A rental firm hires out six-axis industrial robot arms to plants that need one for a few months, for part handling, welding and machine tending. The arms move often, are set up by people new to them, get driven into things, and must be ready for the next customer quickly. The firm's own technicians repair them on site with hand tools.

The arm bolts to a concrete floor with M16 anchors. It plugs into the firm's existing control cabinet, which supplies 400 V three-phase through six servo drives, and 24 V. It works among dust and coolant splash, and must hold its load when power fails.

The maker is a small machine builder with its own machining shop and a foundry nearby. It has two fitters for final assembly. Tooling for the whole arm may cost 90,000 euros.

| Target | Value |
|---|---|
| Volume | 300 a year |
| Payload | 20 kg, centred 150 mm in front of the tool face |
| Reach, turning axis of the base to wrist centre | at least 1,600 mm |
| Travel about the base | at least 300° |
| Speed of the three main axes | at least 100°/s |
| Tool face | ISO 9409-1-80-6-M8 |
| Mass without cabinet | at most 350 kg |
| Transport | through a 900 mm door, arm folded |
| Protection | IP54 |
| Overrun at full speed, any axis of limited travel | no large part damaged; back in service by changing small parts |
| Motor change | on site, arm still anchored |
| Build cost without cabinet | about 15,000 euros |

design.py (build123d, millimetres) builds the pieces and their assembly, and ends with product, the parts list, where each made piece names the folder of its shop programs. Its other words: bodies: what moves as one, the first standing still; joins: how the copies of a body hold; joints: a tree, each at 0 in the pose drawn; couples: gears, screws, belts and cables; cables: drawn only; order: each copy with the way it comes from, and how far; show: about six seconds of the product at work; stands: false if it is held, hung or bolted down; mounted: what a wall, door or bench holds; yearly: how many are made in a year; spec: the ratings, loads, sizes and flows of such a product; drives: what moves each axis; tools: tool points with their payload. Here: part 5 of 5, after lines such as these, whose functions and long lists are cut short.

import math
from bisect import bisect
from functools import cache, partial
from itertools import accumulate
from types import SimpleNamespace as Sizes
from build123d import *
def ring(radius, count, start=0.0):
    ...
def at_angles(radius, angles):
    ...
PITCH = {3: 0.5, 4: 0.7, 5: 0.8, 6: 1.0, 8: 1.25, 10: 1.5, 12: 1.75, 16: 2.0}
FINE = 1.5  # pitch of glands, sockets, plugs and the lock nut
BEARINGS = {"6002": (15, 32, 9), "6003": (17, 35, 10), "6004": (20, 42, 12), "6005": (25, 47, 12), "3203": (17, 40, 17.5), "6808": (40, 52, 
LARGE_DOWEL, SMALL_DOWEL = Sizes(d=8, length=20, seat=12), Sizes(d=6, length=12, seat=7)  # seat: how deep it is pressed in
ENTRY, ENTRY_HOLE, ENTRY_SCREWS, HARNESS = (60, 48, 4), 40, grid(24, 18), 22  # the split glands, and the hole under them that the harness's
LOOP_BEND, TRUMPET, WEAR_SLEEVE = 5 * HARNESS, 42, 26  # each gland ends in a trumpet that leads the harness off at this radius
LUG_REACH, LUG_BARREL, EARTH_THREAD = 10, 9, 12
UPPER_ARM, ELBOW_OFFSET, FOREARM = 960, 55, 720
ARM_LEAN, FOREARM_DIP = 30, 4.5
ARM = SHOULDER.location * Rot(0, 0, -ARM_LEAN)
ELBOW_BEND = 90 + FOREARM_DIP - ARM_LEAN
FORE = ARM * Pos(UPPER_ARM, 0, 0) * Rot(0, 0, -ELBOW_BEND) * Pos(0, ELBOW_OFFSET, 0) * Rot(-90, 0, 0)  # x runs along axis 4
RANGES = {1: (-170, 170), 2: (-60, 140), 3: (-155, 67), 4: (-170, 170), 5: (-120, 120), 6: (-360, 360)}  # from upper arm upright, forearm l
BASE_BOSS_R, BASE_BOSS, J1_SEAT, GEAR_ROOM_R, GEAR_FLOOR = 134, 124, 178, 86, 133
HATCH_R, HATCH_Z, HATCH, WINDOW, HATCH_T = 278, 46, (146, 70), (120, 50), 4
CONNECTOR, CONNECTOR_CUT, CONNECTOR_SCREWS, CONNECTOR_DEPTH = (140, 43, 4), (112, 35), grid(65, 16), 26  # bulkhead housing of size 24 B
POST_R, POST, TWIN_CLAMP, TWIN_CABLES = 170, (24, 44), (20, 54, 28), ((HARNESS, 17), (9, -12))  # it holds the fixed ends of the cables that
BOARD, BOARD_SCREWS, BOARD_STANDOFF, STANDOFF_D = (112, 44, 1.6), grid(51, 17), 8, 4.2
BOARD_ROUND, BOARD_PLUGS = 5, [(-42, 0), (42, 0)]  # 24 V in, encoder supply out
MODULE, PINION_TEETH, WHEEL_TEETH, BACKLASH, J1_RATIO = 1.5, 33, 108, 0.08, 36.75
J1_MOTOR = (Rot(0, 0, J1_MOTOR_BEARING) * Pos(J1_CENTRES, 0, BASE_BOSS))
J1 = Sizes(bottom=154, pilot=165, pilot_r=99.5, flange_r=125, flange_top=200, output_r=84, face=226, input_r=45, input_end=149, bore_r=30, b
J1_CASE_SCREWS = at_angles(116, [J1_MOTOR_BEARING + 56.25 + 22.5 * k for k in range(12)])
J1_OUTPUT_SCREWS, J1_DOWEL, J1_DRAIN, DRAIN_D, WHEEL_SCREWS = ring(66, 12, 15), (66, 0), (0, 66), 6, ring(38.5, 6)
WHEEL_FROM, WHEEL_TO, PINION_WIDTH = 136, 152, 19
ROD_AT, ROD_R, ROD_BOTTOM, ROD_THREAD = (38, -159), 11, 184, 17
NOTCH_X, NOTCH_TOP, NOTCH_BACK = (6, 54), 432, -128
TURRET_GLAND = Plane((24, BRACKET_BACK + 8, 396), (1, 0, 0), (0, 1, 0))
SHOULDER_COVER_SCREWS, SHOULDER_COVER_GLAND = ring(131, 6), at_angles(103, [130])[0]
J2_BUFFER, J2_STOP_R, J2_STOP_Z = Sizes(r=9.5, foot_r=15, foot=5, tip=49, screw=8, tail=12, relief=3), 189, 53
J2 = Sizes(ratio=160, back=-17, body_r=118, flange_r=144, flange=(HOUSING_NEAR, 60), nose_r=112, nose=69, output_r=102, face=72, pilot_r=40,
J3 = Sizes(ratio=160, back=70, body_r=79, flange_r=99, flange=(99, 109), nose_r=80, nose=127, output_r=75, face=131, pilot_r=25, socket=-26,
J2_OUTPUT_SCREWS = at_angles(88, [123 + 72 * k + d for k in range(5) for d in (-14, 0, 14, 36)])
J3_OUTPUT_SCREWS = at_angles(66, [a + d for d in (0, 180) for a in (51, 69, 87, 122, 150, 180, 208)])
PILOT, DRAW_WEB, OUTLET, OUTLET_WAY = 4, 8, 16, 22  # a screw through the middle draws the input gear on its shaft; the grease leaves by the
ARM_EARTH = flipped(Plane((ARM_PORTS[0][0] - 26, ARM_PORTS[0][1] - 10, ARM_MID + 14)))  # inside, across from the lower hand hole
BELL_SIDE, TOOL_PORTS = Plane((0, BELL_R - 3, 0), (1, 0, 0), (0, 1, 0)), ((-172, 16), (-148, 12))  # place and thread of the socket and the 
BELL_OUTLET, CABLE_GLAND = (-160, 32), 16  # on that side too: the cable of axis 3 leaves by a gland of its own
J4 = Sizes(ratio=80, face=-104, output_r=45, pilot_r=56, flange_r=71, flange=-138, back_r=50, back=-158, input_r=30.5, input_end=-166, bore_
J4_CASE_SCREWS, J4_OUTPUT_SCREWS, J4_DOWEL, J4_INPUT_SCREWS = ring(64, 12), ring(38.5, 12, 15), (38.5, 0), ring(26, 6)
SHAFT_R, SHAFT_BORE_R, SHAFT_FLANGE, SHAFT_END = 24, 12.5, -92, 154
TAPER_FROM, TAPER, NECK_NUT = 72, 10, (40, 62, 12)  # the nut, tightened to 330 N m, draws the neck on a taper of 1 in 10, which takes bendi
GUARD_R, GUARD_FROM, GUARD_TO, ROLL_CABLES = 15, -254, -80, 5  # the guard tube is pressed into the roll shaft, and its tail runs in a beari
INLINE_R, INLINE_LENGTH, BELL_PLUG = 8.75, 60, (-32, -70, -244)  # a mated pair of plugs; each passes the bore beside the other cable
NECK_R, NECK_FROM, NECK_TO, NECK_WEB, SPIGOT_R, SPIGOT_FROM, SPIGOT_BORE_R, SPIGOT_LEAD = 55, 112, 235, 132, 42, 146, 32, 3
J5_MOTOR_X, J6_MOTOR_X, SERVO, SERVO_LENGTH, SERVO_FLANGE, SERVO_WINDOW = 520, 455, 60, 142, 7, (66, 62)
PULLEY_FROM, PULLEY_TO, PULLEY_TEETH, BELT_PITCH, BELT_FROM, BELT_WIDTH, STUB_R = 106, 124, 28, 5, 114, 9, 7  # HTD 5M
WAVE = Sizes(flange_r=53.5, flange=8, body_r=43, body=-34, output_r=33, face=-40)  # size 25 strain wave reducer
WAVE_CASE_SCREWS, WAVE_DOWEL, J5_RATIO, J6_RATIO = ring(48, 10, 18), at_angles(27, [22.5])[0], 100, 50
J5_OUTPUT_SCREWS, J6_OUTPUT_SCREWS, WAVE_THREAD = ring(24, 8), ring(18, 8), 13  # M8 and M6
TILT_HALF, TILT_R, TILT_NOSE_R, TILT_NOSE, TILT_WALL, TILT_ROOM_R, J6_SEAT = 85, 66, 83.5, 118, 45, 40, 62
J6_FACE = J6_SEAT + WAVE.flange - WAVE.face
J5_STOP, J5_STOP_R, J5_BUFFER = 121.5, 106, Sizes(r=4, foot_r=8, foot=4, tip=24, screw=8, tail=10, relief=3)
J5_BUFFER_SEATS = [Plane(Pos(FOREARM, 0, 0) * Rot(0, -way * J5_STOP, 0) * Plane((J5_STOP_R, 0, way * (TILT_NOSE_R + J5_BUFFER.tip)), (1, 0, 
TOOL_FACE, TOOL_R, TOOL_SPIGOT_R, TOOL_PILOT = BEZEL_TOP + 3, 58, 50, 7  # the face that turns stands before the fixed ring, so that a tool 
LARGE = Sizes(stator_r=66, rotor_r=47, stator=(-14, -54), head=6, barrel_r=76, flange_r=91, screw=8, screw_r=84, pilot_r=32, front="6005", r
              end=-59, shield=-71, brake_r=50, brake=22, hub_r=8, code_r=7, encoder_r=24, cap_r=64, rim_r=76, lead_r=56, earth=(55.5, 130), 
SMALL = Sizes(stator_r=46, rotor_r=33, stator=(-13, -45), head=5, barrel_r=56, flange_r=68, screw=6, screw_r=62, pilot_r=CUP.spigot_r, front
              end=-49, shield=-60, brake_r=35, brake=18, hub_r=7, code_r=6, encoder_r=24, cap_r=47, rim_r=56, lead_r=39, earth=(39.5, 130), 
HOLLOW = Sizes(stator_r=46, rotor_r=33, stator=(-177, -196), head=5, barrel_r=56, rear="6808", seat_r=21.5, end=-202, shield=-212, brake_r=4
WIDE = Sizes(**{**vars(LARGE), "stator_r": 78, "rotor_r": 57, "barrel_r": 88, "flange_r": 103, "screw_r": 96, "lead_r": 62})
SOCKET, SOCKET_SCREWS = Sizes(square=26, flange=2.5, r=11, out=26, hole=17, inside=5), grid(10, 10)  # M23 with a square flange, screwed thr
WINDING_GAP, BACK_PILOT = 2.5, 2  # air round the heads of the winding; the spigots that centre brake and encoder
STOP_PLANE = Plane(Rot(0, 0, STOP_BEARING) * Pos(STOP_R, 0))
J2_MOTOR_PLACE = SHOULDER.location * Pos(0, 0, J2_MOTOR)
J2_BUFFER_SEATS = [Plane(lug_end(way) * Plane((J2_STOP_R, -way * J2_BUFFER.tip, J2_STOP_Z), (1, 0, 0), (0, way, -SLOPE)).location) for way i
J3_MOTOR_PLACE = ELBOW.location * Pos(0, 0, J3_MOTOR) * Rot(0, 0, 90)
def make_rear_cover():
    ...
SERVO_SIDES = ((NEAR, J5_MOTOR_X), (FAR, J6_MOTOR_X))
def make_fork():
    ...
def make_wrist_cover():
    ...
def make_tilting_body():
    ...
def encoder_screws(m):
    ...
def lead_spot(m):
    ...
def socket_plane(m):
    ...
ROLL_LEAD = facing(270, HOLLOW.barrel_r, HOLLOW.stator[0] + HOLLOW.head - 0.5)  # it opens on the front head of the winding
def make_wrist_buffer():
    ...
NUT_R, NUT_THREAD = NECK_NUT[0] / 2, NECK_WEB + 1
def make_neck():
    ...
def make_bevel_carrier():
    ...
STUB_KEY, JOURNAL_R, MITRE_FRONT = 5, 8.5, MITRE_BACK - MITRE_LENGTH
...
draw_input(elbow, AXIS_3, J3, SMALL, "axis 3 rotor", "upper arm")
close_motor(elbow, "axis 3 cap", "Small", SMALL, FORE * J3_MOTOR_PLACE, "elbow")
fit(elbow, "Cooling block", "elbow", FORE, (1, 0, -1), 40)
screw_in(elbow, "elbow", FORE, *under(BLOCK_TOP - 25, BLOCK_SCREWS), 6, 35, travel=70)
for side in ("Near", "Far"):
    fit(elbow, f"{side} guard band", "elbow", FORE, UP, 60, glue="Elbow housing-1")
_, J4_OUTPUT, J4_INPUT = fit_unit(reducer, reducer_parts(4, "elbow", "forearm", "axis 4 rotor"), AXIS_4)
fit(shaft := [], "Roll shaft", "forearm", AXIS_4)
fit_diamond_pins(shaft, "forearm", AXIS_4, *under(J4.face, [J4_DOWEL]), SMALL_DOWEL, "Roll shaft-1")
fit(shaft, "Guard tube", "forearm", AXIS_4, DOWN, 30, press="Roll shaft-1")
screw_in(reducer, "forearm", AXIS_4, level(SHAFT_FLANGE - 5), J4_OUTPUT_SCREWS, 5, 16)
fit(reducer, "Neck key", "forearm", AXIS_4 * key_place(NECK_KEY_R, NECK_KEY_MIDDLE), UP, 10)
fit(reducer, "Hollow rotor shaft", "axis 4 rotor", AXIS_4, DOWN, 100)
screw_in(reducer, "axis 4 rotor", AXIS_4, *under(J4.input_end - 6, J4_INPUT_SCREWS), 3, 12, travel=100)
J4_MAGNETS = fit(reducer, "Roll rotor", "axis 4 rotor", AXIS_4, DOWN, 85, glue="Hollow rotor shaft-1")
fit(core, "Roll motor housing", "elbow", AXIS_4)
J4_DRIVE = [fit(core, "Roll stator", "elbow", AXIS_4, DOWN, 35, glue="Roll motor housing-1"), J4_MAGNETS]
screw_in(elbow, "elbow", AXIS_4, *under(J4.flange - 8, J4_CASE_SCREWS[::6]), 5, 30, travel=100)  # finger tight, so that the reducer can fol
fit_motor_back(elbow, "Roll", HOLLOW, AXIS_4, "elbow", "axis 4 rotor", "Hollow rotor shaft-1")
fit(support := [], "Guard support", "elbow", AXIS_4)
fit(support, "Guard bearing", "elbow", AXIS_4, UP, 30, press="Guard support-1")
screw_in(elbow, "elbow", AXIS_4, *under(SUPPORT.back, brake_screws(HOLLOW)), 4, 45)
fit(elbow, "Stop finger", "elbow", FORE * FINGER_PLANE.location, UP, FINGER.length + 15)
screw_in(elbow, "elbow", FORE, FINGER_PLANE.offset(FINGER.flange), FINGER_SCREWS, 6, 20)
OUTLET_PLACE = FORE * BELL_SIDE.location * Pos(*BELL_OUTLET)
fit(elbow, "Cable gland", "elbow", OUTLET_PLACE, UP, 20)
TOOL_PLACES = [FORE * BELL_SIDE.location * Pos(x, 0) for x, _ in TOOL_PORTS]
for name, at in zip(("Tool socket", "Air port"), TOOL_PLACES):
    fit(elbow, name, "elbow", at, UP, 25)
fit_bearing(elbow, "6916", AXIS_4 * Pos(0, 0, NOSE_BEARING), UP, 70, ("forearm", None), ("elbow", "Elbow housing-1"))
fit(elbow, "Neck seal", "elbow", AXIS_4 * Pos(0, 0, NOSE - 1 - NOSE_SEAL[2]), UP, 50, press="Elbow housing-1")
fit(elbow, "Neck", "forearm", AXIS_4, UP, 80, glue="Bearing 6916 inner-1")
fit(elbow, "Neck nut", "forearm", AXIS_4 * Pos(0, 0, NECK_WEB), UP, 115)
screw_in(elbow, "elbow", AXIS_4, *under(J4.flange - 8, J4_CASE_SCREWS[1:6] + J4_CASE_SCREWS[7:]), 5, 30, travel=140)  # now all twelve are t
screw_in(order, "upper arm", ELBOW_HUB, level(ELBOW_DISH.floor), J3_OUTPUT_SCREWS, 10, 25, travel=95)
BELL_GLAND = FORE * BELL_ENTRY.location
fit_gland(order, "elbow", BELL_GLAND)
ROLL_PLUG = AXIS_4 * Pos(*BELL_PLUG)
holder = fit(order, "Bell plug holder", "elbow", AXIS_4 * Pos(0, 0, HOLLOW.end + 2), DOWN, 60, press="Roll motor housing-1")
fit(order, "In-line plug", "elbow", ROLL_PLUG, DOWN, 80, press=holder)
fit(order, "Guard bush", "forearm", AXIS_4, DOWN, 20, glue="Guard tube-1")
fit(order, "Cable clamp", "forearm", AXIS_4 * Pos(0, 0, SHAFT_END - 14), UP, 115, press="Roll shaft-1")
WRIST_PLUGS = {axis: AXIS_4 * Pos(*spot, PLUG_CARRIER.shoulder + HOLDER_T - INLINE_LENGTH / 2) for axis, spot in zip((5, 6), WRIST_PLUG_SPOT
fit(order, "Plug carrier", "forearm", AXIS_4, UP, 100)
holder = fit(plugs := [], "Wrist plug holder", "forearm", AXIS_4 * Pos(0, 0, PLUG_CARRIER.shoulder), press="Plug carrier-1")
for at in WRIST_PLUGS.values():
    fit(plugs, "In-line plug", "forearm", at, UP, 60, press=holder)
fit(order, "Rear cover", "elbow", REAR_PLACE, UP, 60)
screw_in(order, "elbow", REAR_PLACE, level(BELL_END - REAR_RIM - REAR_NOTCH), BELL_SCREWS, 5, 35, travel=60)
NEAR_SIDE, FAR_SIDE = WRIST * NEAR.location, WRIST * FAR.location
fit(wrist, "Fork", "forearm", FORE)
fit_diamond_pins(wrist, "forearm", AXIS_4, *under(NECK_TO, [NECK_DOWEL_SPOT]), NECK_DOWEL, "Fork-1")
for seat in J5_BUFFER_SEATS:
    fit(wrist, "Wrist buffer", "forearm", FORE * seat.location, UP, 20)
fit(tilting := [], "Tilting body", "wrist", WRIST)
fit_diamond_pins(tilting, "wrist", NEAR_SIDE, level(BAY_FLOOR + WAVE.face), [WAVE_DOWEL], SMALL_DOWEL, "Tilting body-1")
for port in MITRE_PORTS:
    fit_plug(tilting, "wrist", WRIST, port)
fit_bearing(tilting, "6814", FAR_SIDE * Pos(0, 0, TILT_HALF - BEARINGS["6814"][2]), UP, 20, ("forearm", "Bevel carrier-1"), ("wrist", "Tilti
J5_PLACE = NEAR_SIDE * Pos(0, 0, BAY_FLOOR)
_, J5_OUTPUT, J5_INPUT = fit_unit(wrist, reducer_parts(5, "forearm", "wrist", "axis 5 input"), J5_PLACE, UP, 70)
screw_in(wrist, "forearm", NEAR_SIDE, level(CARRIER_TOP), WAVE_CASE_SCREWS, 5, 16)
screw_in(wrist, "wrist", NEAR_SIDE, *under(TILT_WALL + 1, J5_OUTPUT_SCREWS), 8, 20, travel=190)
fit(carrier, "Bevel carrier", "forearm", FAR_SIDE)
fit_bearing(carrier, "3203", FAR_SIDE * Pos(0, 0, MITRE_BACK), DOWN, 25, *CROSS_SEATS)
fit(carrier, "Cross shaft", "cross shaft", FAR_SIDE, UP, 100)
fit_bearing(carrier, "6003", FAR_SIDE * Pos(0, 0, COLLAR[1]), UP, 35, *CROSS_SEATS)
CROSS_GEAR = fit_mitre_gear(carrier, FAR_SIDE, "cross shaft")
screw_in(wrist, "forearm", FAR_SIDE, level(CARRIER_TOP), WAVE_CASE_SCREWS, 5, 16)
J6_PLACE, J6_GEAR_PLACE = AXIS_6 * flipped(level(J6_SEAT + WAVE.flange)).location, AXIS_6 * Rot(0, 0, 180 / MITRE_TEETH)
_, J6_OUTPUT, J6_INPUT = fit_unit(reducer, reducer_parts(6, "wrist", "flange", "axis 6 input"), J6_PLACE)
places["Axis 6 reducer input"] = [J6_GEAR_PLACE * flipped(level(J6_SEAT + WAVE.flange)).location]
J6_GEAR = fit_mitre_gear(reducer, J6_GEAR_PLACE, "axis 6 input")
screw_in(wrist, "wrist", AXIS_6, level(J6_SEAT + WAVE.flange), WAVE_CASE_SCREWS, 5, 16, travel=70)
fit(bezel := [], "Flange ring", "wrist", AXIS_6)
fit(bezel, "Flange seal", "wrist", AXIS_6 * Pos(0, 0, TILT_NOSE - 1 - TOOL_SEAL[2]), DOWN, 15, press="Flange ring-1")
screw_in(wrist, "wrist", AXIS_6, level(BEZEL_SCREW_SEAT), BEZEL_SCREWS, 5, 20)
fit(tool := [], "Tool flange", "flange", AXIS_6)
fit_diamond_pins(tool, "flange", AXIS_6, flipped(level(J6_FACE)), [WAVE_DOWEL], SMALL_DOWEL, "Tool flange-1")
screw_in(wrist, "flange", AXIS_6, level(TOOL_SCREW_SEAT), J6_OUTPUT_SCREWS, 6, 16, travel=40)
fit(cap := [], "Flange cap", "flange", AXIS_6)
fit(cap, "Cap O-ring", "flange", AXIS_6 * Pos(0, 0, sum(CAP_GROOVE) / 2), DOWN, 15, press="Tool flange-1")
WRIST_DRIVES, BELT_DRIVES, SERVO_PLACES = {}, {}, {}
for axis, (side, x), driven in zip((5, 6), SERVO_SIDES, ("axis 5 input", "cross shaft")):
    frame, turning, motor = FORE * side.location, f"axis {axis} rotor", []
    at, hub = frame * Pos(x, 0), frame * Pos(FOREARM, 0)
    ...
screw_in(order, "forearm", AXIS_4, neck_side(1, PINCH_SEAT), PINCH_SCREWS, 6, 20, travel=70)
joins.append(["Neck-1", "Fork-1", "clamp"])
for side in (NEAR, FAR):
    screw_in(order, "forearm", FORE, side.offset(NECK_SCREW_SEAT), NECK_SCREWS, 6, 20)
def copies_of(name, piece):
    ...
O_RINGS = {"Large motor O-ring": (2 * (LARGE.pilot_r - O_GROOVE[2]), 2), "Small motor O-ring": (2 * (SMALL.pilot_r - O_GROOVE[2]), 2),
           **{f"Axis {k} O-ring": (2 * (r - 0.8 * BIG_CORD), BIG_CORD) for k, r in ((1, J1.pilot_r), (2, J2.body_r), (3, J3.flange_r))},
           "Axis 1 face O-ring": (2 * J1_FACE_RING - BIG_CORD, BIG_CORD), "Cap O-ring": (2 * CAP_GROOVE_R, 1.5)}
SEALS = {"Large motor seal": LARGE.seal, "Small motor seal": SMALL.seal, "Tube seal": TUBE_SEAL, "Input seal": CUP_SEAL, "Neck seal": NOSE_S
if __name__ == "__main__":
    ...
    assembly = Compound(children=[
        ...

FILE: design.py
        places["Roll encoder disc"][0] * encoder_disc(HOLLOW),  # Roll encoder disc-1
        places["Rear cover"][0] * make_rear_cover(),  # Rear cover-1
        places["Bearing 6916 inner"][0] * inner_ring("6916"),  # Bearing 6916 inner-1
        places["Bearing 6916 outer"][0] * outer_ring("6916"),  # Bearing 6916 outer-1
        places["Neck seal"][0] * lip_seal(*SEALS["Neck seal"]),  # Neck seal-1
        places["Neck"][0] * make_neck(),  # Neck-1
        places["Fork"][0] * make_fork(),  # Fork-1
        *copies_of("Wrist buffer", make_wrist_buffer()),  # Wrist buffer
        places["Tilting body"][0] * make_tilting_body(),  # Tilting body-1
        places["Bearing 6814 inner"][0] * inner_ring("6814"),  # Bearing 6814 inner-1
        places["Bearing 6814 outer"][0] * outer_ring("6814"),  # Bearing 6814 outer-1
        places["Axis 5 reducer case"][0] * wave_case(0),  # Axis 5 reducer case-1
        places["Axis 5 reducer output"][0] * wave_output(J5_OUTPUT_SCREWS, 8),  # Axis 5 reducer output-1
        places["Axis 5 reducer input"][0] * wave_input(PULLEY_STUB),  # Axis 5 reducer input-1
        places["Bevel carrier"][0] * make_bevel_carrier(),  # Bevel carrier-1
        places["Bearing 3203 inner"][0] * inner_ring("3203"),  # Bearing 3203 inner-1
        places["Bearing 3203 outer"][0] * outer_ring("3203"),  # Bearing 3203 outer-1
        places["Cross shaft"][0] * make_cross_shaft(),  # Cross shaft-1
        *copies_of("Wrist key", parallel_key(STUB_KEY)),  # Wrist key
        *copies_of("Mitre gear", make_mitre_gear()),  # Mitre gear
        *copies_of("Washer M5", washer(5.5, 18, 2)),  # Washer M5
        places["Axis 6 reducer case"][0] * wave_case(22),  # Axis 6 reducer case-1
        places["Axis 6 reducer output"][0] * wave_output(J6_OUTPUT_SCREWS, 6),  # Axis 6 reducer output-1
        places["Axis 6 reducer input"][0] * wave_input(MITRE_STUB),  # Axis 6 reducer input-1
        places["Flange ring"][0] * make_flange_ring(),  # Flange ring-1
        places["Flange seal"][0] * lip_seal(*SEALS["Flange seal"]),  # Flange seal-1
        places["Tool flange"][0] * make_tool_flange(),  # Tool flange-1
        places["Flange cap"][0] * make_flange_cap(),  # Flange cap-1
        places["Cap O-ring"][0] * o_ring(*O_RINGS["Cap O-ring"]),  # Cap O-ring-1
        *copies_of("Wrist motor", make_wrist_motor()),  # Wrist motor
        *copies_of("Wrist motor rotor", make_wrist_motor_rotor()),  # Wrist motor rotor
        *copies_of("Motor plate", make_motor_plate()),  # Motor plate
        *copies_of("Pulley", make_pulley()),  # Pulley
        places["Axis 5 belt"][0] * belt(FOREARM - J5_MOTOR_X),  # Axis 5 belt-1
        *copies_of("Pulley flange", make_pulley_flange()),  # Pulley flange
        *copies_of("Cover gasket", make_cover_gasket()),  # Cover gasket
        *copies_of("Wrist cover", make_wrist_cover()),  # Wrist cover
        *copies_of("Inspection plug", make_inspection_plug()),  # Inspection plug
        places["Axis 6 belt"][0] * belt(FOREARM - J6_MOTOR_X),  # Axis 6 belt-1
        places["Dowel 8x20"][0] * dowel(8, 20),  # Dowel 8x20-1
        *copies_of("Diamond pin 6x12", diamond_pin(SMALL_DOWEL)),  # Diamond pin 6x12
        *copies_of("Diamond pin 8x20", diamond_pin(LARGE_DOWEL)),  # Diamond pin 8x20
        *copies_of("Button screw M4x8", button_screw(4, 8)),  # Button screw M4x8
        *copies_of("Button screw M5x10", button_screw(5, 10)),  # Button screw M5x10
        *copies_of("Button screw M5x12", button_screw(5, 12)),  # Button screw M5x12
        *copies_of("Screw M3x6", cap_screw(3, 6)),  # Screw M3x6
        *copies_of("Screw M3x10", cap_screw(3, 10)),  # Screw M3x10
        *copies_of("Screw M3x12", cap_screw(3, 12)),  # Screw M3x12
        *copies_of("Screw M4x8", cap_screw(4, 8)),  # Screw M4x8
        *copies_of("Screw M4x12", cap_screw(4, 12)),  # Screw M4x12
        *copies_of("Screw M4x14", cap_screw(4, 14)),  # Screw M4x14
        *copies_of("Screw M4x16", cap_screw(4, 16)),  # Screw M4x16
        *copies_of("Screw M4x25", cap_screw(4, 25)),  # Screw M4x25
        *copies_of("Screw M4x30", cap_screw(4, 30)),  # Screw M4x30
        *copies_of("Screw M4x45", cap_screw(4, 45)),  # Screw M4x45
        *copies_of("Screw M5x12", cap_screw(5, 12)),  # Screw M5x12
        *copies_of("Screw M5x16", cap_screw(5, 16)),  # Screw M5x16
        *copies_of("Screw M5x20", cap_screw(5, 20)),  # Screw M5x20
        *copies_of("Screw M5x25", cap_screw(5, 25)),  # Screw M5x25
        *copies_of("Screw M5x30", cap_screw(5, 30)),  # Screw M5x30
        *copies_of("Screw M5x35", cap_screw(5, 35)),  # Screw M5x35
        *copies_of("Screw M6x16", cap_screw(6, 16)),  # Screw M6x16
        *copies_of("Screw M6x20", cap_screw(6, 20)),  # Screw M6x20
        *copies_of("Screw M6x35", cap_screw(6, 35)),  # Screw M6x35
        places["Screw M6x40"][0] * cap_screw(6, 40),  # Screw M6x40-1
        places["Screw M8x16"][0] * cap_screw(8, 16),  # Screw M8x16-1
        *copies_of("Screw M8x20", cap_screw(8, 20)),  # Screw M8x20
        *copies_of("Screw M8x25", cap_screw(8, 25)),  # Screw M8x25
        places["Screw M10x16"][0] * cap_screw(10, 16),  # Screw M10x16-1
        *copies_of("Screw M10x25", cap_screw(10, 25)),  # Screw M10x25
        *copies_of("Screw M10x35", cap_screw(10, 35)),  # Screw M10x35
        *copies_of("Screw M10x70", cap_screw(10, 70)),  # Screw M10x70
        *copies_of("Screw M10x90", cap_screw(10, 90)),  # Screw M10x90
        *copies_of("Sunk screw M4x12", sunk_screw(4, 12)),  # Sunk screw M4x12
    ])


# ---- The product

WHITE, GRAPHITE, BLACK = "#e9e8ee paint", "#343b3e paint", "blackened steel"
IRON, CAST_ALUMINIUM, ALUMINIUM, STEEL, PLATE_STEEL, GEAR_STEEL = "ductile iron", "aluminium A356", "aluminium 6061-T6", "steel C45", "mild steel S235", "case-hardening steel 16MnCr5"
MADE = [
    (IRON, GRAPHITE, ["Base", "Turntable"]),
    (IRON, WHITE, ["Turret"]),
    (CAST_ALUMINIUM, WHITE, ["Upper arm", "Elbow housing", "Rear cover", "Fork", "Wrist cover", "Tilting body"]),
    (ALUMINIUM, WHITE, ["Reducer cup"]),
    (ALUMINIUM, "#c9ccd6 paint", ["Cooling block"]),
    (ALUMINIUM, "black paint", ["Large motor housing", "Small motor housing", "Roll motor housing", "Large end shield", "Small end shield", "Roll end shield", "Index ring"]),
    (ALUMINIUM, "aluminium", ["Bevel carrier", "Guard tube", "Guard support", "Plug carrier"]),
    (ALUMINIUM, "anodised aluminium", ["Pulley"]),
    (STEEL, "steel", ["Large rotor shaft", "Small rotor shaft", "Hollow rotor shaft", "Roll shaft", "Cross shaft", "Cable tube"]),
    (STEEL, BLACK, ["Elbow ring", "Flange ring", "Tool flange", "Rod socket"]),
    (STEEL, WHITE, ["Neck"]),
    ("alloy steel 42CrMo4", "zinc steel", ["Stop rod"]),
    (GEAR_STEEL, "steel", ["Pinion", "Gear wheel"]),
    (PLATE_STEEL, GRAPHITE, ["Sole plate", "Connector plate", "Battery hatch", "Stop lid"]),
    (PLATE_STEEL, WHITE, ["Shoulder cover", "Shoulder lid", "Arm lid", "Stop pad"]),
    (PLATE_STEEL, "zinc steel", ["Motor plate", "Pulley flange", "Socket plate"]),
    ("structural steel S355", "zinc steel", ["Stop pin", "Stop finger"]),
    ("aluminium 1050-H14", WHITE, ["Shoulder buffer", "Wrist buffer"]),
    ("aluminium 1050-H14", "aluminium", ["Elbow buffer"]),
    ("PA6-GF30", "black plastic", ["Large motor cap", "Small motor cap"]),
    ("PA12", "black plastic", ["Near guard band", "Far guard band"]),
    ("acetal (POM)", "black plastic", ["Flange cap"]),
    ("rubber NBR", "#dcdce0 rubber", ["Cover gasket"]),
    ("rubber NBR", "black rubber", ["Hatch gasket", "Sole gasket", "Stop lid gasket"]),
    ("FR4", "green plastic", ["Base board"]),
    ("rubber NBR", "black rubber", ["Bell plug holder", "Wrist plug holder"]),
    (ALUMINIUM, "black paint", ["Shoulder motor housing", "Shoulder end shield"]),
]
pieces = {name: {"folder": name.lower().replace(" ", "_"), "material": material, "finish": finish} for material, finish, names in MADE for name in names}
pieces["Stop rod"]["threads"] = [{"male": True, "d": 16, "pitch": PITCH[16], "from": [0, 0, NOTCH_TOP + 4], "to": [0, 0, NOTCH_TOP + ROD_THREAD]}]
pieces["Roll shaft"]["threads"] = [{"male": True, "d": 2 * NUT_R, "pitch": FINE, "from": [0, 0, NUT_THREAD], "to": [0, 0, SHAFT_END]}]
pieces["Plug carrier"]["threads"] = [{"male": False, "d": 2 * NUT_R, "pitch": FINE, "from": [0, 0, NECK_WEB + NECK_NUT[2]], "to": [0, 0, SHAFT_END]}]
pieces["Shoulder buffer"]["threads"] = [{"male": True, "d": J2_BUFFER.screw, "pitch": PITCH[J2_BUFFER.screw], "from": [0, 0, -J2_BUFFER.relief], "to": [0, 0, -J2_BUFFER.tail]}]
pieces["Wrist buffer"]["threads"] = [{"male": True, "d": J5_BUFFER.screw, "pitch": PITCH[J5_BUFFER.screw], "from": [0, 0, -J5_BUFFER.relief], "to": [0, 0, -J5_BUFFER.tail]}]
pieces["Fork"]["threads"] = [{"male": False, "d": J5_BUFFER.screw, "pitch": PITCH[J5_BUFFER.screw], "from": point(seat.location), "to": point(seat.location, (0, 0, -J5_BUFFER.tail - 2))} for seat in J5_BUFFER_SEATS]
pieces["Upper arm"]["threads"] = [{"male": False, "d": J2_BUFFER.screw, "pitch": PITCH[J2_BUFFER.screw], "from": point(seat.location), "to": point(seat.location, (0, 0, -J2_BUFFER.tail - 2))} for seat in J2_BUFFER_SEATS]


def inside_threads(spots, size, z0, z1, pitch=None):
    return [{"male": False, "d": size, "pitch": pitch or PITCH[size], "from": [x, y, z0], "to": [x, y, z1]} for x, y in spots]


def outside_thread(size, length):
    return [{"male": True, "d": size, "pitch": FINE, "from": [0, 0, 0], "to": [0, 0, -length]}]


def buy(name, sold_as, grams=None, finish="steel", material="steel", threads=None):
    pieces[name] = {"bought": sold_as, "finish": finish, "material": material, **({"grams": grams} if grams else {}), **({"threads": threads} if threads else {})}


# The screws of the reducers, the stop finger and the neck are of class 12.9; the bright ones are zinc flake coated
for name in places:
    kind, _, size = name.rpartition(" ")
    if kind in ("Screw", "Button screw", "Sunk screw"):
        pieces[name] = {"bought": {"Screw": "ISO4762 ", "Button screw": "ISO7380 ", "Sunk screw": "ISO10642 "}[kind] + size, "finish": BLACK if size in ("M5x20", "M6x16", "M6x20") else "zinc steel"}
    elif kind == "Dowel":
        pieces[name] = {"bought": f"ISO2338 {size}"}
    elif kind == "Diamond pin":
        buy(name, f"diamond locating pin {size}, hardened, shank p6, head f7")
for number, grams in (("3203", 96), ("6808", 34), ("6814", 134), ("6916", 380)):
    for part, share in (("inner", 0.35), ("outer", 0.65)):
        buy(f"Bearing {number} {part}", "sealed ball bearing {} 2RS, {} x {} x {}".format(number, *BEARINGS[number]), round(grams * share))
pieces.update({f"Bearing {number} {part}": {"bought": f"BEARING {number}"} for number in ("6002", "6003", "6004", "6005") for part in ("inner", "outer")})
pieces.update({"Grease plug": {"bought": "ISO4026 M10x10"}, "Lifting plug": {"bought": "ISO4026 M12x12", "finish": BLACK}})
buy("Standoff", "blind self-clinching standoff M3 x 12", finish="zinc steel", threads=inside_threads([(0, 0)], 3, BOARD_STANDOFF + HATCH_T, BOARD_STANDOFF + HATCH_T - 6.5))
pieces.update({name: {"bought": f"ORING {bore:g}x{cord}", "material": "rubber NBR"} for name, (bore, cord) in O_RINGS.items()})
for name, size in SEALS.items():
    buy(name, "radial shaft seal DIN 3760 A {:g} x {} x {}".format(*size), round(size[1] ** 2 / 200), "black rubber", "rubber NBR")
buy("Dust seal", "rubber lip profile 9 x 4, 1230 long", 40, "black rubber", "rubber NBR")
buy("Floor anchor", "floor anchor M16 with socket head screw", 65, "zinc steel")
buy("Motor key", "parallel key DIN 6885 A 6 x 6 x 14")
buy("Neck key", "parallel key DIN 6885 A 6 x 6 x 14")
buy("Neck nut", "slotted round nut DIN 1804 M40 x 1.5", threads=inside_threads([(0, 0)], 2 * NUT_R, 0, NECK_NUT[2], FINE))
buy("Outlet plug", "socket screw plug DIN 906 M16 x 1.5", finish="zinc steel", threads=outside_thread(OUTLET, 10))
buy("Wrist key", "parallel key DIN 6885 A 5 x 5 x 14")
buy("Washer M5", "washer ISO 7094 M5, 5.5 x 18 x 2")
buy("Washer M8", "washer ISO 7094 M8, 9 x 28 x 3")
for size, lug, core in ((5, "Earth lug", 2.5), (4, "Motor earth lug", 1.5)):
    buy(f"Toothed washer M{size}", f"serrated lock washer DIN 6798 A {size}.3")
    buy(lug, f"crimp ring terminal M{size} for an earth wire of {core} mm2, angled", finish="tin", material="copper")
buy("Twin clamp", "split twin cable clamp for 22 and 9", 20, "black plastic", "PP")
buy("Guard bush", "split edge bush for a bore of 25", 3, "black plastic", "PA6")
buy("Cable clamp", "split rubber cable clamp 25 x 12 for two cables of 7", finish="black rubber", material="rubber NBR")
buy("Mitre gear", "mitre gear, module 2, 20 teeth, hardened and lapped, keyed bore 14", 130)
buy("Inspection plug", "screw plug M16 x 1.5", 3, "#e9e8ee plastic", "PA6", outside_thread(16, 5))
buy("Cable gland", "cable gland M16 x 1.5 for cable 6 to 10", 12, "black plastic", "PA6", outside_thread(CABLE_GLAND, 8))
buy("Harness gland", "split flange cable gland IP65 for 22, hole 40, with trumpet bend guard", 30, "black plastic", "PA6")
buy("Gland insert", "slit sealing insert with flange gasket, for a split gland 22, hole 40", 10, "black rubber", "rubber NBR")
buy("Guard bearing", "flanged polymer plain bearing 30 x 34 x 9", 4, "grey plastic", "acetal (POM)")
buy("Supply connector", "modular heavy-duty connector size 24 B, bulkhead housing with earthed frame: 3 modules of 6 poles 830 V 16 A, 2 of 25 poles 50 V 4 A, 1 for air", 420, "grey paint", "aluminium A380")
buy("Motor socket", "hybrid motor connector M23 with a sealed square flange 26, keyed, 4 poles 630 V 20 A and 9 signal poles, with its plug", 90, "nickel", "brass")
buy("In-line plug", "hybrid cable coupling M15, keyed, 4 poles 630 V 7 A and 9 signal poles, plug and socket", 40, "black plastic", "PA6")
buy("Tool socket", "circular connector M16 x 1.5, 12 poles 60 V 3 A, with its cap", 25, "nickel", "brass", outside_thread(TOOL_PORTS[0][1], 8))
buy("Air port", "push-in bulkhead fitting M12 x 1.5 for hose 6, with its blanking plug", 15, "nickel", "brass", outside_thread(TOOL_PORTS[1][1], 8))
for kind, m, rating, (windings, magnets), holding, (magnet, lining) in (("Large", LARGE, "3.7 kW 12 N m, stack 132 x 40", (2200, 1700), 20, (950, 120)), ("Small", SMALL, "1.9 kW 4.5 N m, stack 92 x 32", (800, 640), 8, (400, 60)),
                                                                    ("Roll", HOLLOW, "1 kW 2.4 N m, stack 92 x 19", (500, 280), 4, (480, 70))):
    back = m.shield - m.brake
    buy(f"{kind} stator", f"frameless servo motor 400 V {rating}, with PTC thermal protector", windings, "copper")
    buy(f"{kind} rotor", f"frameless servo motor 400 V {rating}, with PTC thermal protector", magnets)
    buy(f"{kind} brake", f"spring-applied electromagnetic brake {holding} N m, coil 24 V {holding // 2 + 10} W", magnet, BLACK, threads=inside_threads(encoder_screws(m), 3, back, back + 6))
    buy(f"{kind} brake disc", f"spring-applied electromagnetic brake {holding} N m, coil 24 V {holding // 2 + 10} W", lining)
    buy(f"{kind} wave spring", f"bearing preload wave washer for bore {BEARINGS[m.rear][1]}, free height 3", material="spring steel")
    buy(f"{kind} encoder", f"multi-turn absolute encoder 5 V 20 bit, bore {2 * m.code_r:g}", 40, "green plastic", "PBT-GF30")
    buy(f"{kind} encoder disc", f"multi-turn absolute encoder 5 V 20 bit, bore {2 * m.code_r:g}", 15)
SHOULDER_MOTOR = "frameless servo motor 400 V 3.7 kW 12 N m, stack 156 x 40, with PTC thermal protector"
buy("Shoulder stator", SHOULDER_MOTOR, 2900, "copper")
buy("Shoulder rotor", SHOULDER_MOTOR, 2700)
stub_thread = lambda stub: inside_threads([(0, 0)], 5, stub[1], stub[1] - 12)
wave_threads = lambda spots, size: inside_threads(spots, size, WAVE.face, WAVE.face + WAVE_THREAD)
carrier_threads = lambda j, spots: inside_threads(spots, 10, j.face, j.face - 19) + inside_threads([(0, 0)], OUTLET, j.face + PILOT, j.face - 14, FINE)
REDUCERS = {  # name, then grams and tapped holes of case, output and input
    1: ("hollow cycloidal reducer 36.75:1, 1200 N m, with main bearings", (7200, 10200, 1700),
        (inside_threads(J1_CASE_SCREWS, 10, J1_SEAT, J1.flange_top), None, inside_threads(WHEEL_SCREWS, 6, J1.input_end, J1.input_end + 13))),
    2: ("two-stage cycloidal reducer 160:1, 1600 N m, with main bearings", (9400, 15600, 650), (None, carrier_threads(J2, J2_OUTPUT_SCREWS), None)),
    3: ("two-stage cycloidal reducer 160:1, 600 N m, with main bearings", (2300, 6300, 740), (None, carrier_threads(J3, J3_OUTPUT_SCREWS), None)),
    4: ("hollow strain wave reducer size 32, 80:1, with crossed roller bearing, greased for life", (1500, 750, 850),
        (None, inside_threads(J4_OUTPUT_SCREWS, 5, J4.face, J4.face - 11), inside_threads(J4_INPUT_SCREWS, 3, J4.input_end, J4.input_end + 8))),
    5: ("strain wave reducer size 25, 100:1, with input shaft and crossed roller bearing, greased for life", (900, 450, 250), (None, wave_threads(J5_OUTPUT_SCREWS, 8), stub_thread(PULLEY_STUB))),
    6: ("strain wave reducer size 25, 50:1, with input shaft and crossed roller bearing, greased for life", (1050, 450, 280), (None, wave_threads(J6_OUTPUT_SCREWS, 6), stub_thread(MITRE_STUB))),
}
for axis, (sold_as, grams, threads) in REDUCERS.items():
    for part, mass, tapped_holes in zip(("case", "output", "input"), grams, threads):
        buy(f"Axis {axis} reducer {part}", sold_as, mass, WHITE if (axis, part) == (2, "case") else "steel", threads=tapped_holes)

SERVO_NAME = "servo motor 400 V 400 W 1.27 N m, frame 60, with 24 V brake, absolute encoder and thermal protector"
buy("Wrist motor", SERVO_NAME, 1350, "black paint")
buy("Wrist motor rotor", SERVO_NAME, 400, threads=stub_thread(PULLEY_STUB))
for axis, (_, x) in zip((5, 6), SERVO_SIDES):
    buy(f"Axis {axis} belt", f"toothed belt HTD {2 * (FOREARM - x) + PULLEY_TEETH * BELT_PITCH}-5M-{BELT_WIDTH}", 22, "black rubber", "rubber CR")


def hinge(name, on, moves, frame, way=UP, **more):
    return {"name": name, "type": "hinge", "on": on, "moves": moves, "at": point(frame), "axis": direction(frame, way), **more}


def from_pose(axis, pose=0):
    return [end - pose for end in RANGES[axis]]


joints = [
    hinge("axis 1", "base", "turret", Pos(0, 0, J1.face), range=from_pose(1)),
    hinge("axis 2", "turret", "upper arm", AXIS_2 * Pos(0, 0, J2.face), DOWN, range=from_pose(2, ARM_LEAN)),
    hinge("axis 3", "upper arm", "elbow", AXIS_3 * Pos(0, 0, J3.face), DOWN, range=from_pose(3, ELBOW_BEND - 90)),
    hinge("axis 4", "elbow", "forearm", AXIS_4, range=from_pose(4)),
    hinge("axis 5", "forearm", "wrist", FAR_SIDE, range=from_pose(5)),
    hinge("axis 6", "wrist", "flange", AXIS_6 * Pos(0, 0, J6_FACE), range=from_pose(6)),
    hinge("axis 1 input", "base", "axis 1 input", Pos(0, 0, WHEEL_TO)),
    hinge("axis 1 rotor", "base", "axis 1 rotor", J1_MOTOR),
    hinge("axis 2 rotor", "turret", "axis 2 rotor", J2_MOTOR_PLACE, DOWN),
    hinge("axis 3 rotor", "elbow", "axis 3 rotor", FORE * J3_MOTOR_PLACE, DOWN),
    hinge("axis 4 rotor", "elbow", "axis 4 rotor", AXIS_4 * Pos(0, 0, J4.input_end)),
    hinge("axis 5 input", "forearm", "axis 5 input", J5_PLACE, DOWN),
    hinge("axis 5 rotor", "forearm", "axis 5 rotor", SERVO_PLACES[5], DOWN),
    hinge("axis 6 input", "wrist", "axis 6 input", J6_PLACE, DOWN),
    hinge("cross shaft", "wrist", "cross shaft", FAR_SIDE * Pos(0, 0, TILT_HALF)),  # its bearings sit in the forearm, on the line of axis 5; its angle is counted from the wrist
    hinge("axis 6 rotor", "forearm", "axis 6 rotor", SERVO_PLACES[6]),
]


def reduction(follows, axis, ratio, *between):
    return {"follows": follows, "drive": f"axis {axis}", "ratio": ratio, "between": list(between), "unit": True}


couples = [
    reduction("axis 1 input", 1, -J1_RATIO, J1_INPUT, J1_OUTPUT),
    {"follows": "axis 1 rotor", "drive": "axis 1 input", "ratio": -WHEEL_TEETH / PINION_TEETH, "between": ["Pinion-1", "Gear wheel-1"]},
    reduction("axis 2 rotor", 2, J2.ratio, J2_INPUT, J2_OUTPUT),
    reduction("axis 3 rotor", 3, -J3.ratio, J3_INPUT, J3_OUTPUT),
    reduction("axis 4 rotor", 4, -J4.ratio, J4_INPUT, J4_OUTPUT),
    reduction("axis 5 input", 5, -J5_RATIO, J5_INPUT, J5_OUTPUT),
    {"follows": "axis 5 rotor", "drive": "axis 5 input", "between": BELT_DRIVES[5][0], "belt": BELT_DRIVES[5][1]},
    reduction("axis 6 input", 6, -J6_RATIO, J6_INPUT, J6_OUTPUT),
    {"follows": "cross shaft", "drive": "axis 6 input", "ratio": -1, "between": [CROSS_GEAR, J6_GEAR]},
    {"follows": "axis 6 rotor", "drive": "cross shaft", "between": BELT_DRIVES[6][0], "belt": BELT_DRIVES[6][1]},  # this rotor also turns by the angle of axis 5
]

# Rated: at most the motor's torque times the ratio, less 16% in the cycloidal and a third in the strain wave trains. Axes 1 to 5 have stops just past their ranges; in each a soft piece gives way, and is changed after an overrun.
drives = [{"joint": f"axis {axis}", "by": by, "rated": rated, "peak": peak, "speed": speed, "brake": True} for axis, by, rated, peak, speed in (
    (1, J1_DRIVE, 1200, 2900, 150), (2, J2_DRIVE, 1600, 3900, 110), (3, J3_DRIVE, 600, 1500, 150), (4, J4_DRIVE, 110, 300, 300), (5, WRIST_DRIVES[5], 84, 200, 300), (6, WRIST_DRIVES[6], 40, 98, 450))]
drives[5]["with"] = "axis 5"


def run(body, frame, *corners, bend=0):
    return [(body, Vector(point(frame, corner)), bend) for corner in corners]


def cable(d, *runs, finish="black rubber"):
    """Straight from corner to corner, and round each at its own radius or at a little over three diameters."""
    corners, through = [corner for part in runs for corner in part], []
    ways = [(b - a).normalized() for (_, a, _), (_, b, _) in zip(corners, corners[1:])]
    for (body, at, bend), before, after in zip(corners, [ways[0], *ways], [*ways, ways[-1]]):
        back = (bend or 3.1 * d) * math.tan(math.radians(before.get_angle(after)) / 2)
        for spot, way in ((at - before * back, before), (at + after * back, after)) if back > 0.2 else ((at, after),):
            through.append([body, [round(v, 2) for v in spot], [round(v, 4) for v in way]])
    return {"d": d, "finish": finish, "through": through}


def wear_sleeve(loop):
    """Over a loop of the harness, between the bends in which it leaves its glands."""
    sleeved = cable(WEAR_SLEEVE, loop)
    return {**sleeved, "through": sleeved["through"][2:-2]}


def from_connector(across, up, length):
    return run("base", CONNECTORS, *((across, up, HATCH_T - CONNECTOR_DEPTH - depth) for depth in (0, length)))


def to_board(k, height):
    """Round the boss of the stop pin."""
    x, y = BOARD_PLUGS[k]
    return [*run("base", STOP_PLANE.location, (50, 0, height)), *run("base", BOARD_PLACE, (x, y, 45 + 20 * k), (x, y, BOARD[2] + 7))]


def from_bell(along, across, length=0):
    """Out of the potted end of the harness's jacket."""
    return run("elbow", BELL_GLAND, (across, along, -8), *([(across, along, -8 - length)] if length else []))


def to_socket(body, at, m, length):
    return run(body, at * socket_plane(m).location, (0, 0, SOCKET.out + length), (0, 0, SOCKET.out))


def to_lug(body, at, size, length):
    top = 0.2 * size + LUG_BARREL
    return run(body, at, (0, LUG_REACH, top + length), (0, LUG_REACH, top))


def motor_leads(body, at, m):
    """Under the cap: from the end of the socket to windings, earth screw, brake and encoder."""
    z, end, (_, hole) = m.shield - m.brake, socket_plane(m).origin.Y - SOCKET.inside, lead_spot(m)
    lead = lambda d, x, up, *corners: (d, run(body, at, (x, end, z + up), *corners))
    return [*(cable(*lead(m.core, x, 4 - y, (x, m.cap_r - 8 + y, z + 4 - y), (x, hole + y, m.shield - 1), (x, hole + y, m.stator[1] - m.head)), finish="orange rubber") for x, y in ring(0.6 * m.core, 3, 90)),
            cable(*lead(2.2, -5, -1, (-5, m.brake_r + 6, z - 1)), to_lug(body, at * motor_earth(m), 4, m.brake + 0.2 - LUG_BARREL), finish="yellow rubber"),
            *(cable(*lead(1.8, x, -6, (x, m.brake_r - 6, z - 6), (x, m.brake_r - 6, z)), finish=finish) for x, finish in ((1.5, "red rubber"), (4, "black rubber"))),
            cable(*lead(2.5, -2, -6, (-2, m.encoder_r, z - 6)), finish="green rubber")]


def roll_lead(d, bearing, z, radius, finish):
    """From the plug in the bell, along the outside of the motor of axis 4 and in at that bearing."""
    outer, inner = (at_angles(r, [bearing])[0] for r in (HOLLOW.barrel_r + 10, radius))
    back = BELL_PLUG[2] - 3.2 * d
    return cable(d, run("elbow", AXIS_4, BELL_PLUG, (*BELL_PLUG[:2], back), (*outer, back), (*outer, z), (*inner, z)), finish=finish)


def through_roll(axis, y):
    return [*from_bell(5, y, 43), *run("elbow", FORE, (-236, y, -78), (-280, y, -50), (-280, y, 0)), *run("forearm", FORE, (SHAFT_END - 8, y, 0), (SHAFT_END + 8, y, 0)), *run("forearm", WRIST_PLUGS[axis], (0, 0, -12), (0, 0, INLINE_LENGTH / 2))]


def service_loop(axis, way):
    """One turn in the fork's barrel, by which a motor or the fork is drawn out as far as its plug."""
    turns = [(400, 10, 27), (400, 18, -27), (345, 26, -27), (345, 32, 43 if axis == 5 else 30)]
    return [*run("forearm", WRIST_PLUGS[axis], (0, 0, INLINE_LENGTH + 25)), *run("forearm", FORE, *((x, way * y, way * z) for x, y, z in turns))]


# The controller stands in a cabinet of its own, with the six servo amplifiers, the brake outputs and the stop circuit, which cuts the amplifiers' supply.
# Rails, all from the cabinet through the supply connector (18 power poles, 50 signal poles, one air way, earth on its frame):
#   motors    400 V three-phase, one amplifier each; rated 7 A and peak 18 A (axes 1, 2; cores 1.5 mm2), peak 9 A (axis 3; 1 mm2), 5 A (axis 4), 3 A (axes 5, 6; 0.5 mm2): 18 power poles
#   brakes    24 V, one output each, 0.85 A at most, 3.5 A in all; they close when it is cut: 12 signal poles
#   feedback  each encoder's screened pair and each winding's PTC go back to its amplifier: 24 signal poles
#   encoders  5 V, 0.6 A in all, from the base board, which takes 24 V, 0.2 A on 2 signal poles; its two 3.6 V cells keep the turn counts when the cabinet is off.
#             5 V, 0 V and the cells' line are spliced to the six motor cables behind the connector
#   tool      12 signal poles and the air way, to the socket and the port on the bell; a hose clamp on the neck leads them on
#   earth     from the frame to a screw in the base; a wire of the harness to a screw in the upper arm; a core of each motor cable to its motor, and so to turret, elbow and fork
# Each motor has one hybrid cable of 13 cores, with a plug of its own. Those of axes 3 to 6, the tool's cable, its hose and the earth wire lie in a closed PUR jacket, on which
# the glands seal. It is potted at both ends and where the earth wire leaves it, all inside the castings. This harness twists in the cable tube, loops behind shoulder and
# elbow, and ends in the bell; the wrist's two cables go on through the hollow of axis 4. All are torsion cables for 360 degrees a metre, and twist 320 at most between their clamps.
# The shoulder's loop is 1100 long and the elbow's 1050, where axis 3 at -155 degrees needs 910: neither bends tighter than five diameters anywhere in the ranges. Each has a wear sleeve.
(_, HARNESS_ACROSS), (_, SHOULDER_ACROSS) = TWIN_CABLES
loop_run = partial(run, bend=LOOP_BEND)
SHOULDER_LOOP = [*run("turret", TURRET_GLAND.location, (0, 0, -70)), *loop_run("turret", TURRET_GLAND.location, (0, 0, 230)), *loop_run("turret", HERE, (100, 320, 600)),
                 *loop_run("upper arm", HERE, (100, 0, 880)), *loop_run("upper arm", ARM_GLANDS[0], (0, 0, 78)), *run("upper arm", ARM_GLANDS[0], (0, 0, -89))]
ELBOW_LOOP = [*run("upper arm", ARM_GLANDS[1], (0, 0, -69)), *loop_run("upper arm", ARM_GLANDS[1], (0, 0, 84)), *loop_run("upper arm", HERE, (135, 15, 980)),
              *loop_run("elbow", HERE, (100, -15, 1275)), *loop_run("elbow", BELL_GLAND, (0, 0, 130)), *run("elbow", BELL_GLAND, (0, 0, -8))]
cables = [
    cable(9, from_connector(-42, 0, 80), to_socket("base", J1_MOTOR, LARGE, 42), finish="orange rubber"),
    cable(9, from_connector(SHOULDER_ACROSS, 0, 130), run("base", HERE, (8, -15, HATCH_Z)), run("turret", HERE, (8, -15, 275), (39, -15, 360)),
          run("turret", SHOULDER_COVER_PLACE * Pos(*SHOULDER_COVER_GLAND), (0, 0, 37), (0, 0, -51), (0, 62, -51)), to_socket("turret", J2_MOTOR_PLACE, WIDE, 40)),
    cable(HARNESS, from_connector(HARNESS_ACROSS, 0, 130), run("base", HERE, (-13, 5, HATCH_Z)), SHOULDER_LOOP, ELBOW_LOOP),
    *(wear_sleeve(loop) for loop in (SHOULDER_LOOP, ELBOW_LOOP)),
    cable(5, from_connector(51, 5, 28), to_board(0, HATCH_Z + 5)),
    cable(5, from_connector(44, -5, 40), to_board(1, HATCH_Z - 16), finish="green rubber"),
    cable(3.5, from_connector(37, 10, 120), to_lug("base", EARTH_PLACE, 5, 40), finish="yellow rubber"),
    cable(3.5, run("upper arm", ARM_GLANDS[0], (0, 0, -24)), to_lug("upper arm", ARM * ARM_EARTH.location, 5, 28), finish="yellow rubber"),
    *motor_leads("base", J1_MOTOR, LARGE), *motor_leads("turret", J2_MOTOR_PLACE, WIDE), *motor_leads("elbow", FORE * J3_MOTOR_PLACE, SMALL),
    cable(8, from_bell(-2, 6, 30), run("elbow", FORE, (-162, 62, -62)), run("elbow", OUTLET_PLACE, (0, 0, -38), (0, 0, 48), (54, 23, 48)), to_socket("elbow", FORE * J3_MOTOR_PLACE, SMALL, 26), finish="orange rubber"),
    cable(7, from_bell(-2, -6), run("elbow", ROLL_PLUG, (0, 0, INLINE_LENGTH + 27), (0, 0, INLINE_LENGTH / 2), (0, 0, 0)), finish="orange rubber"),
    roll_lead(5, 270, ROLL_LEAD.origin.Z, HOLLOW.stator_r - 2 * WINDING_GAP, "orange rubber"),
    roll_lead(2.5, 215, HOLLOW.shield - 7, HOLLOW.brake_r, "red rubber"),
    roll_lead(2.5, 205, HOLLOW.shield - 12, HOLLOW.brake_r, "black rubber"),
    roll_lead(2.5, 195, HOLLOW.shield - HOLLOW.brake - 6, HOLLOW.encoder_r, "green rubber"),
    cable(2.2, run("elbow", ROLL_PLUG, (0, 0, 0), (0, 0, -8)), to_lug("elbow", AXIS_4 * motor_earth(HOLLOW), 4, 30), finish="yellow rubber"),
    *(cable(6, from_bell(along, 6, 22), run("elbow", FORE, (x - 3, 72, -55)), run("elbow", at, (0, 0, -40), (0, 0, -8)), finish=finish)
      for (x, _), at, along, finish in zip(TOOL_PORTS, TOOL_PLACES, (1, -6), ("black rubber", "blue plastic"))),
    cable(7, through_roll(5, ROLL_CABLES), service_loop(5, 1), run("forearm", FORE, (400, 32, 43)), run("forearm", SERVO_PLACES[5], (0, 43, SERVO_PLUG), (0, 20, SERVO_PLUG)), finish="orange rubber"),
    cable(7, through_roll(6, -ROLL_CABLES), service_loop(6, -1), run("forearm", SERVO_PLACES[6], (-55, 0, SERVO_PLUG), (-11, 0, SERVO_PLUG)), finish="orange rubber"),
]

# Every screw and grease plug is set in thread locker, which also seals the holes that open into grease. Shoulder cover, arm lids, rear cover, stop finger and motor caps
# are bedded in liquid sealant, which also fills the gap round the shoulder motor and the neck's slit. Neither these nor the grease are drawn
product = {
    "name": "Six-axis industrial robot arm, 20 kg",
    "yearly": 300,
    "pieces": pieces,
    "bodies": bodies,
    "joins": joins,
    "joints": joints,
    "couples": couples,
    "drives": drives,
    "tools": [{"on": "Tool flange-1", "at": point(AXIS_6, (0, 0, TOOL_FACE + 150)), "payload_kg": 20}],
    "cables": cables,
    "order": order,
    "stands": False,
    "mounted": ["Base-1", *ANCHOR_BOLTS],
    "show": [
        {"move": {"axis 1": -55, "axis 2": 12, "axis 3": 22, "axis 5": 52}, "seconds": 1.3},
        {"move": {"axis 2": 28, "axis 3": 26, "axis 5": 32, "axis 6": 90}, "seconds": 0.7},
        {"move": {"axis 1": 10, "axis 2": -25, "axis 3": 5, "axis 4": 90, "axis 5": -65, "axis 6": -100}, "seconds": 1.4},
        {"move": {"axis 1": 75, "axis 2": 20, "axis 3": 24, "axis 4": 0, "axis 5": 42, "axis 6": 280}, "seconds": 1.4},
        {"move": {"axis 1": 0, "axis 2": 0, "axis 3": 0, "axis 5": 0, "axis 6": 0}, "seconds": 1.2},
    ],
    "spec": {"grams": 270000, "volts": 400, "ip": 54, "mates": [["Tool flange-1", "PCD 80"]]},
}
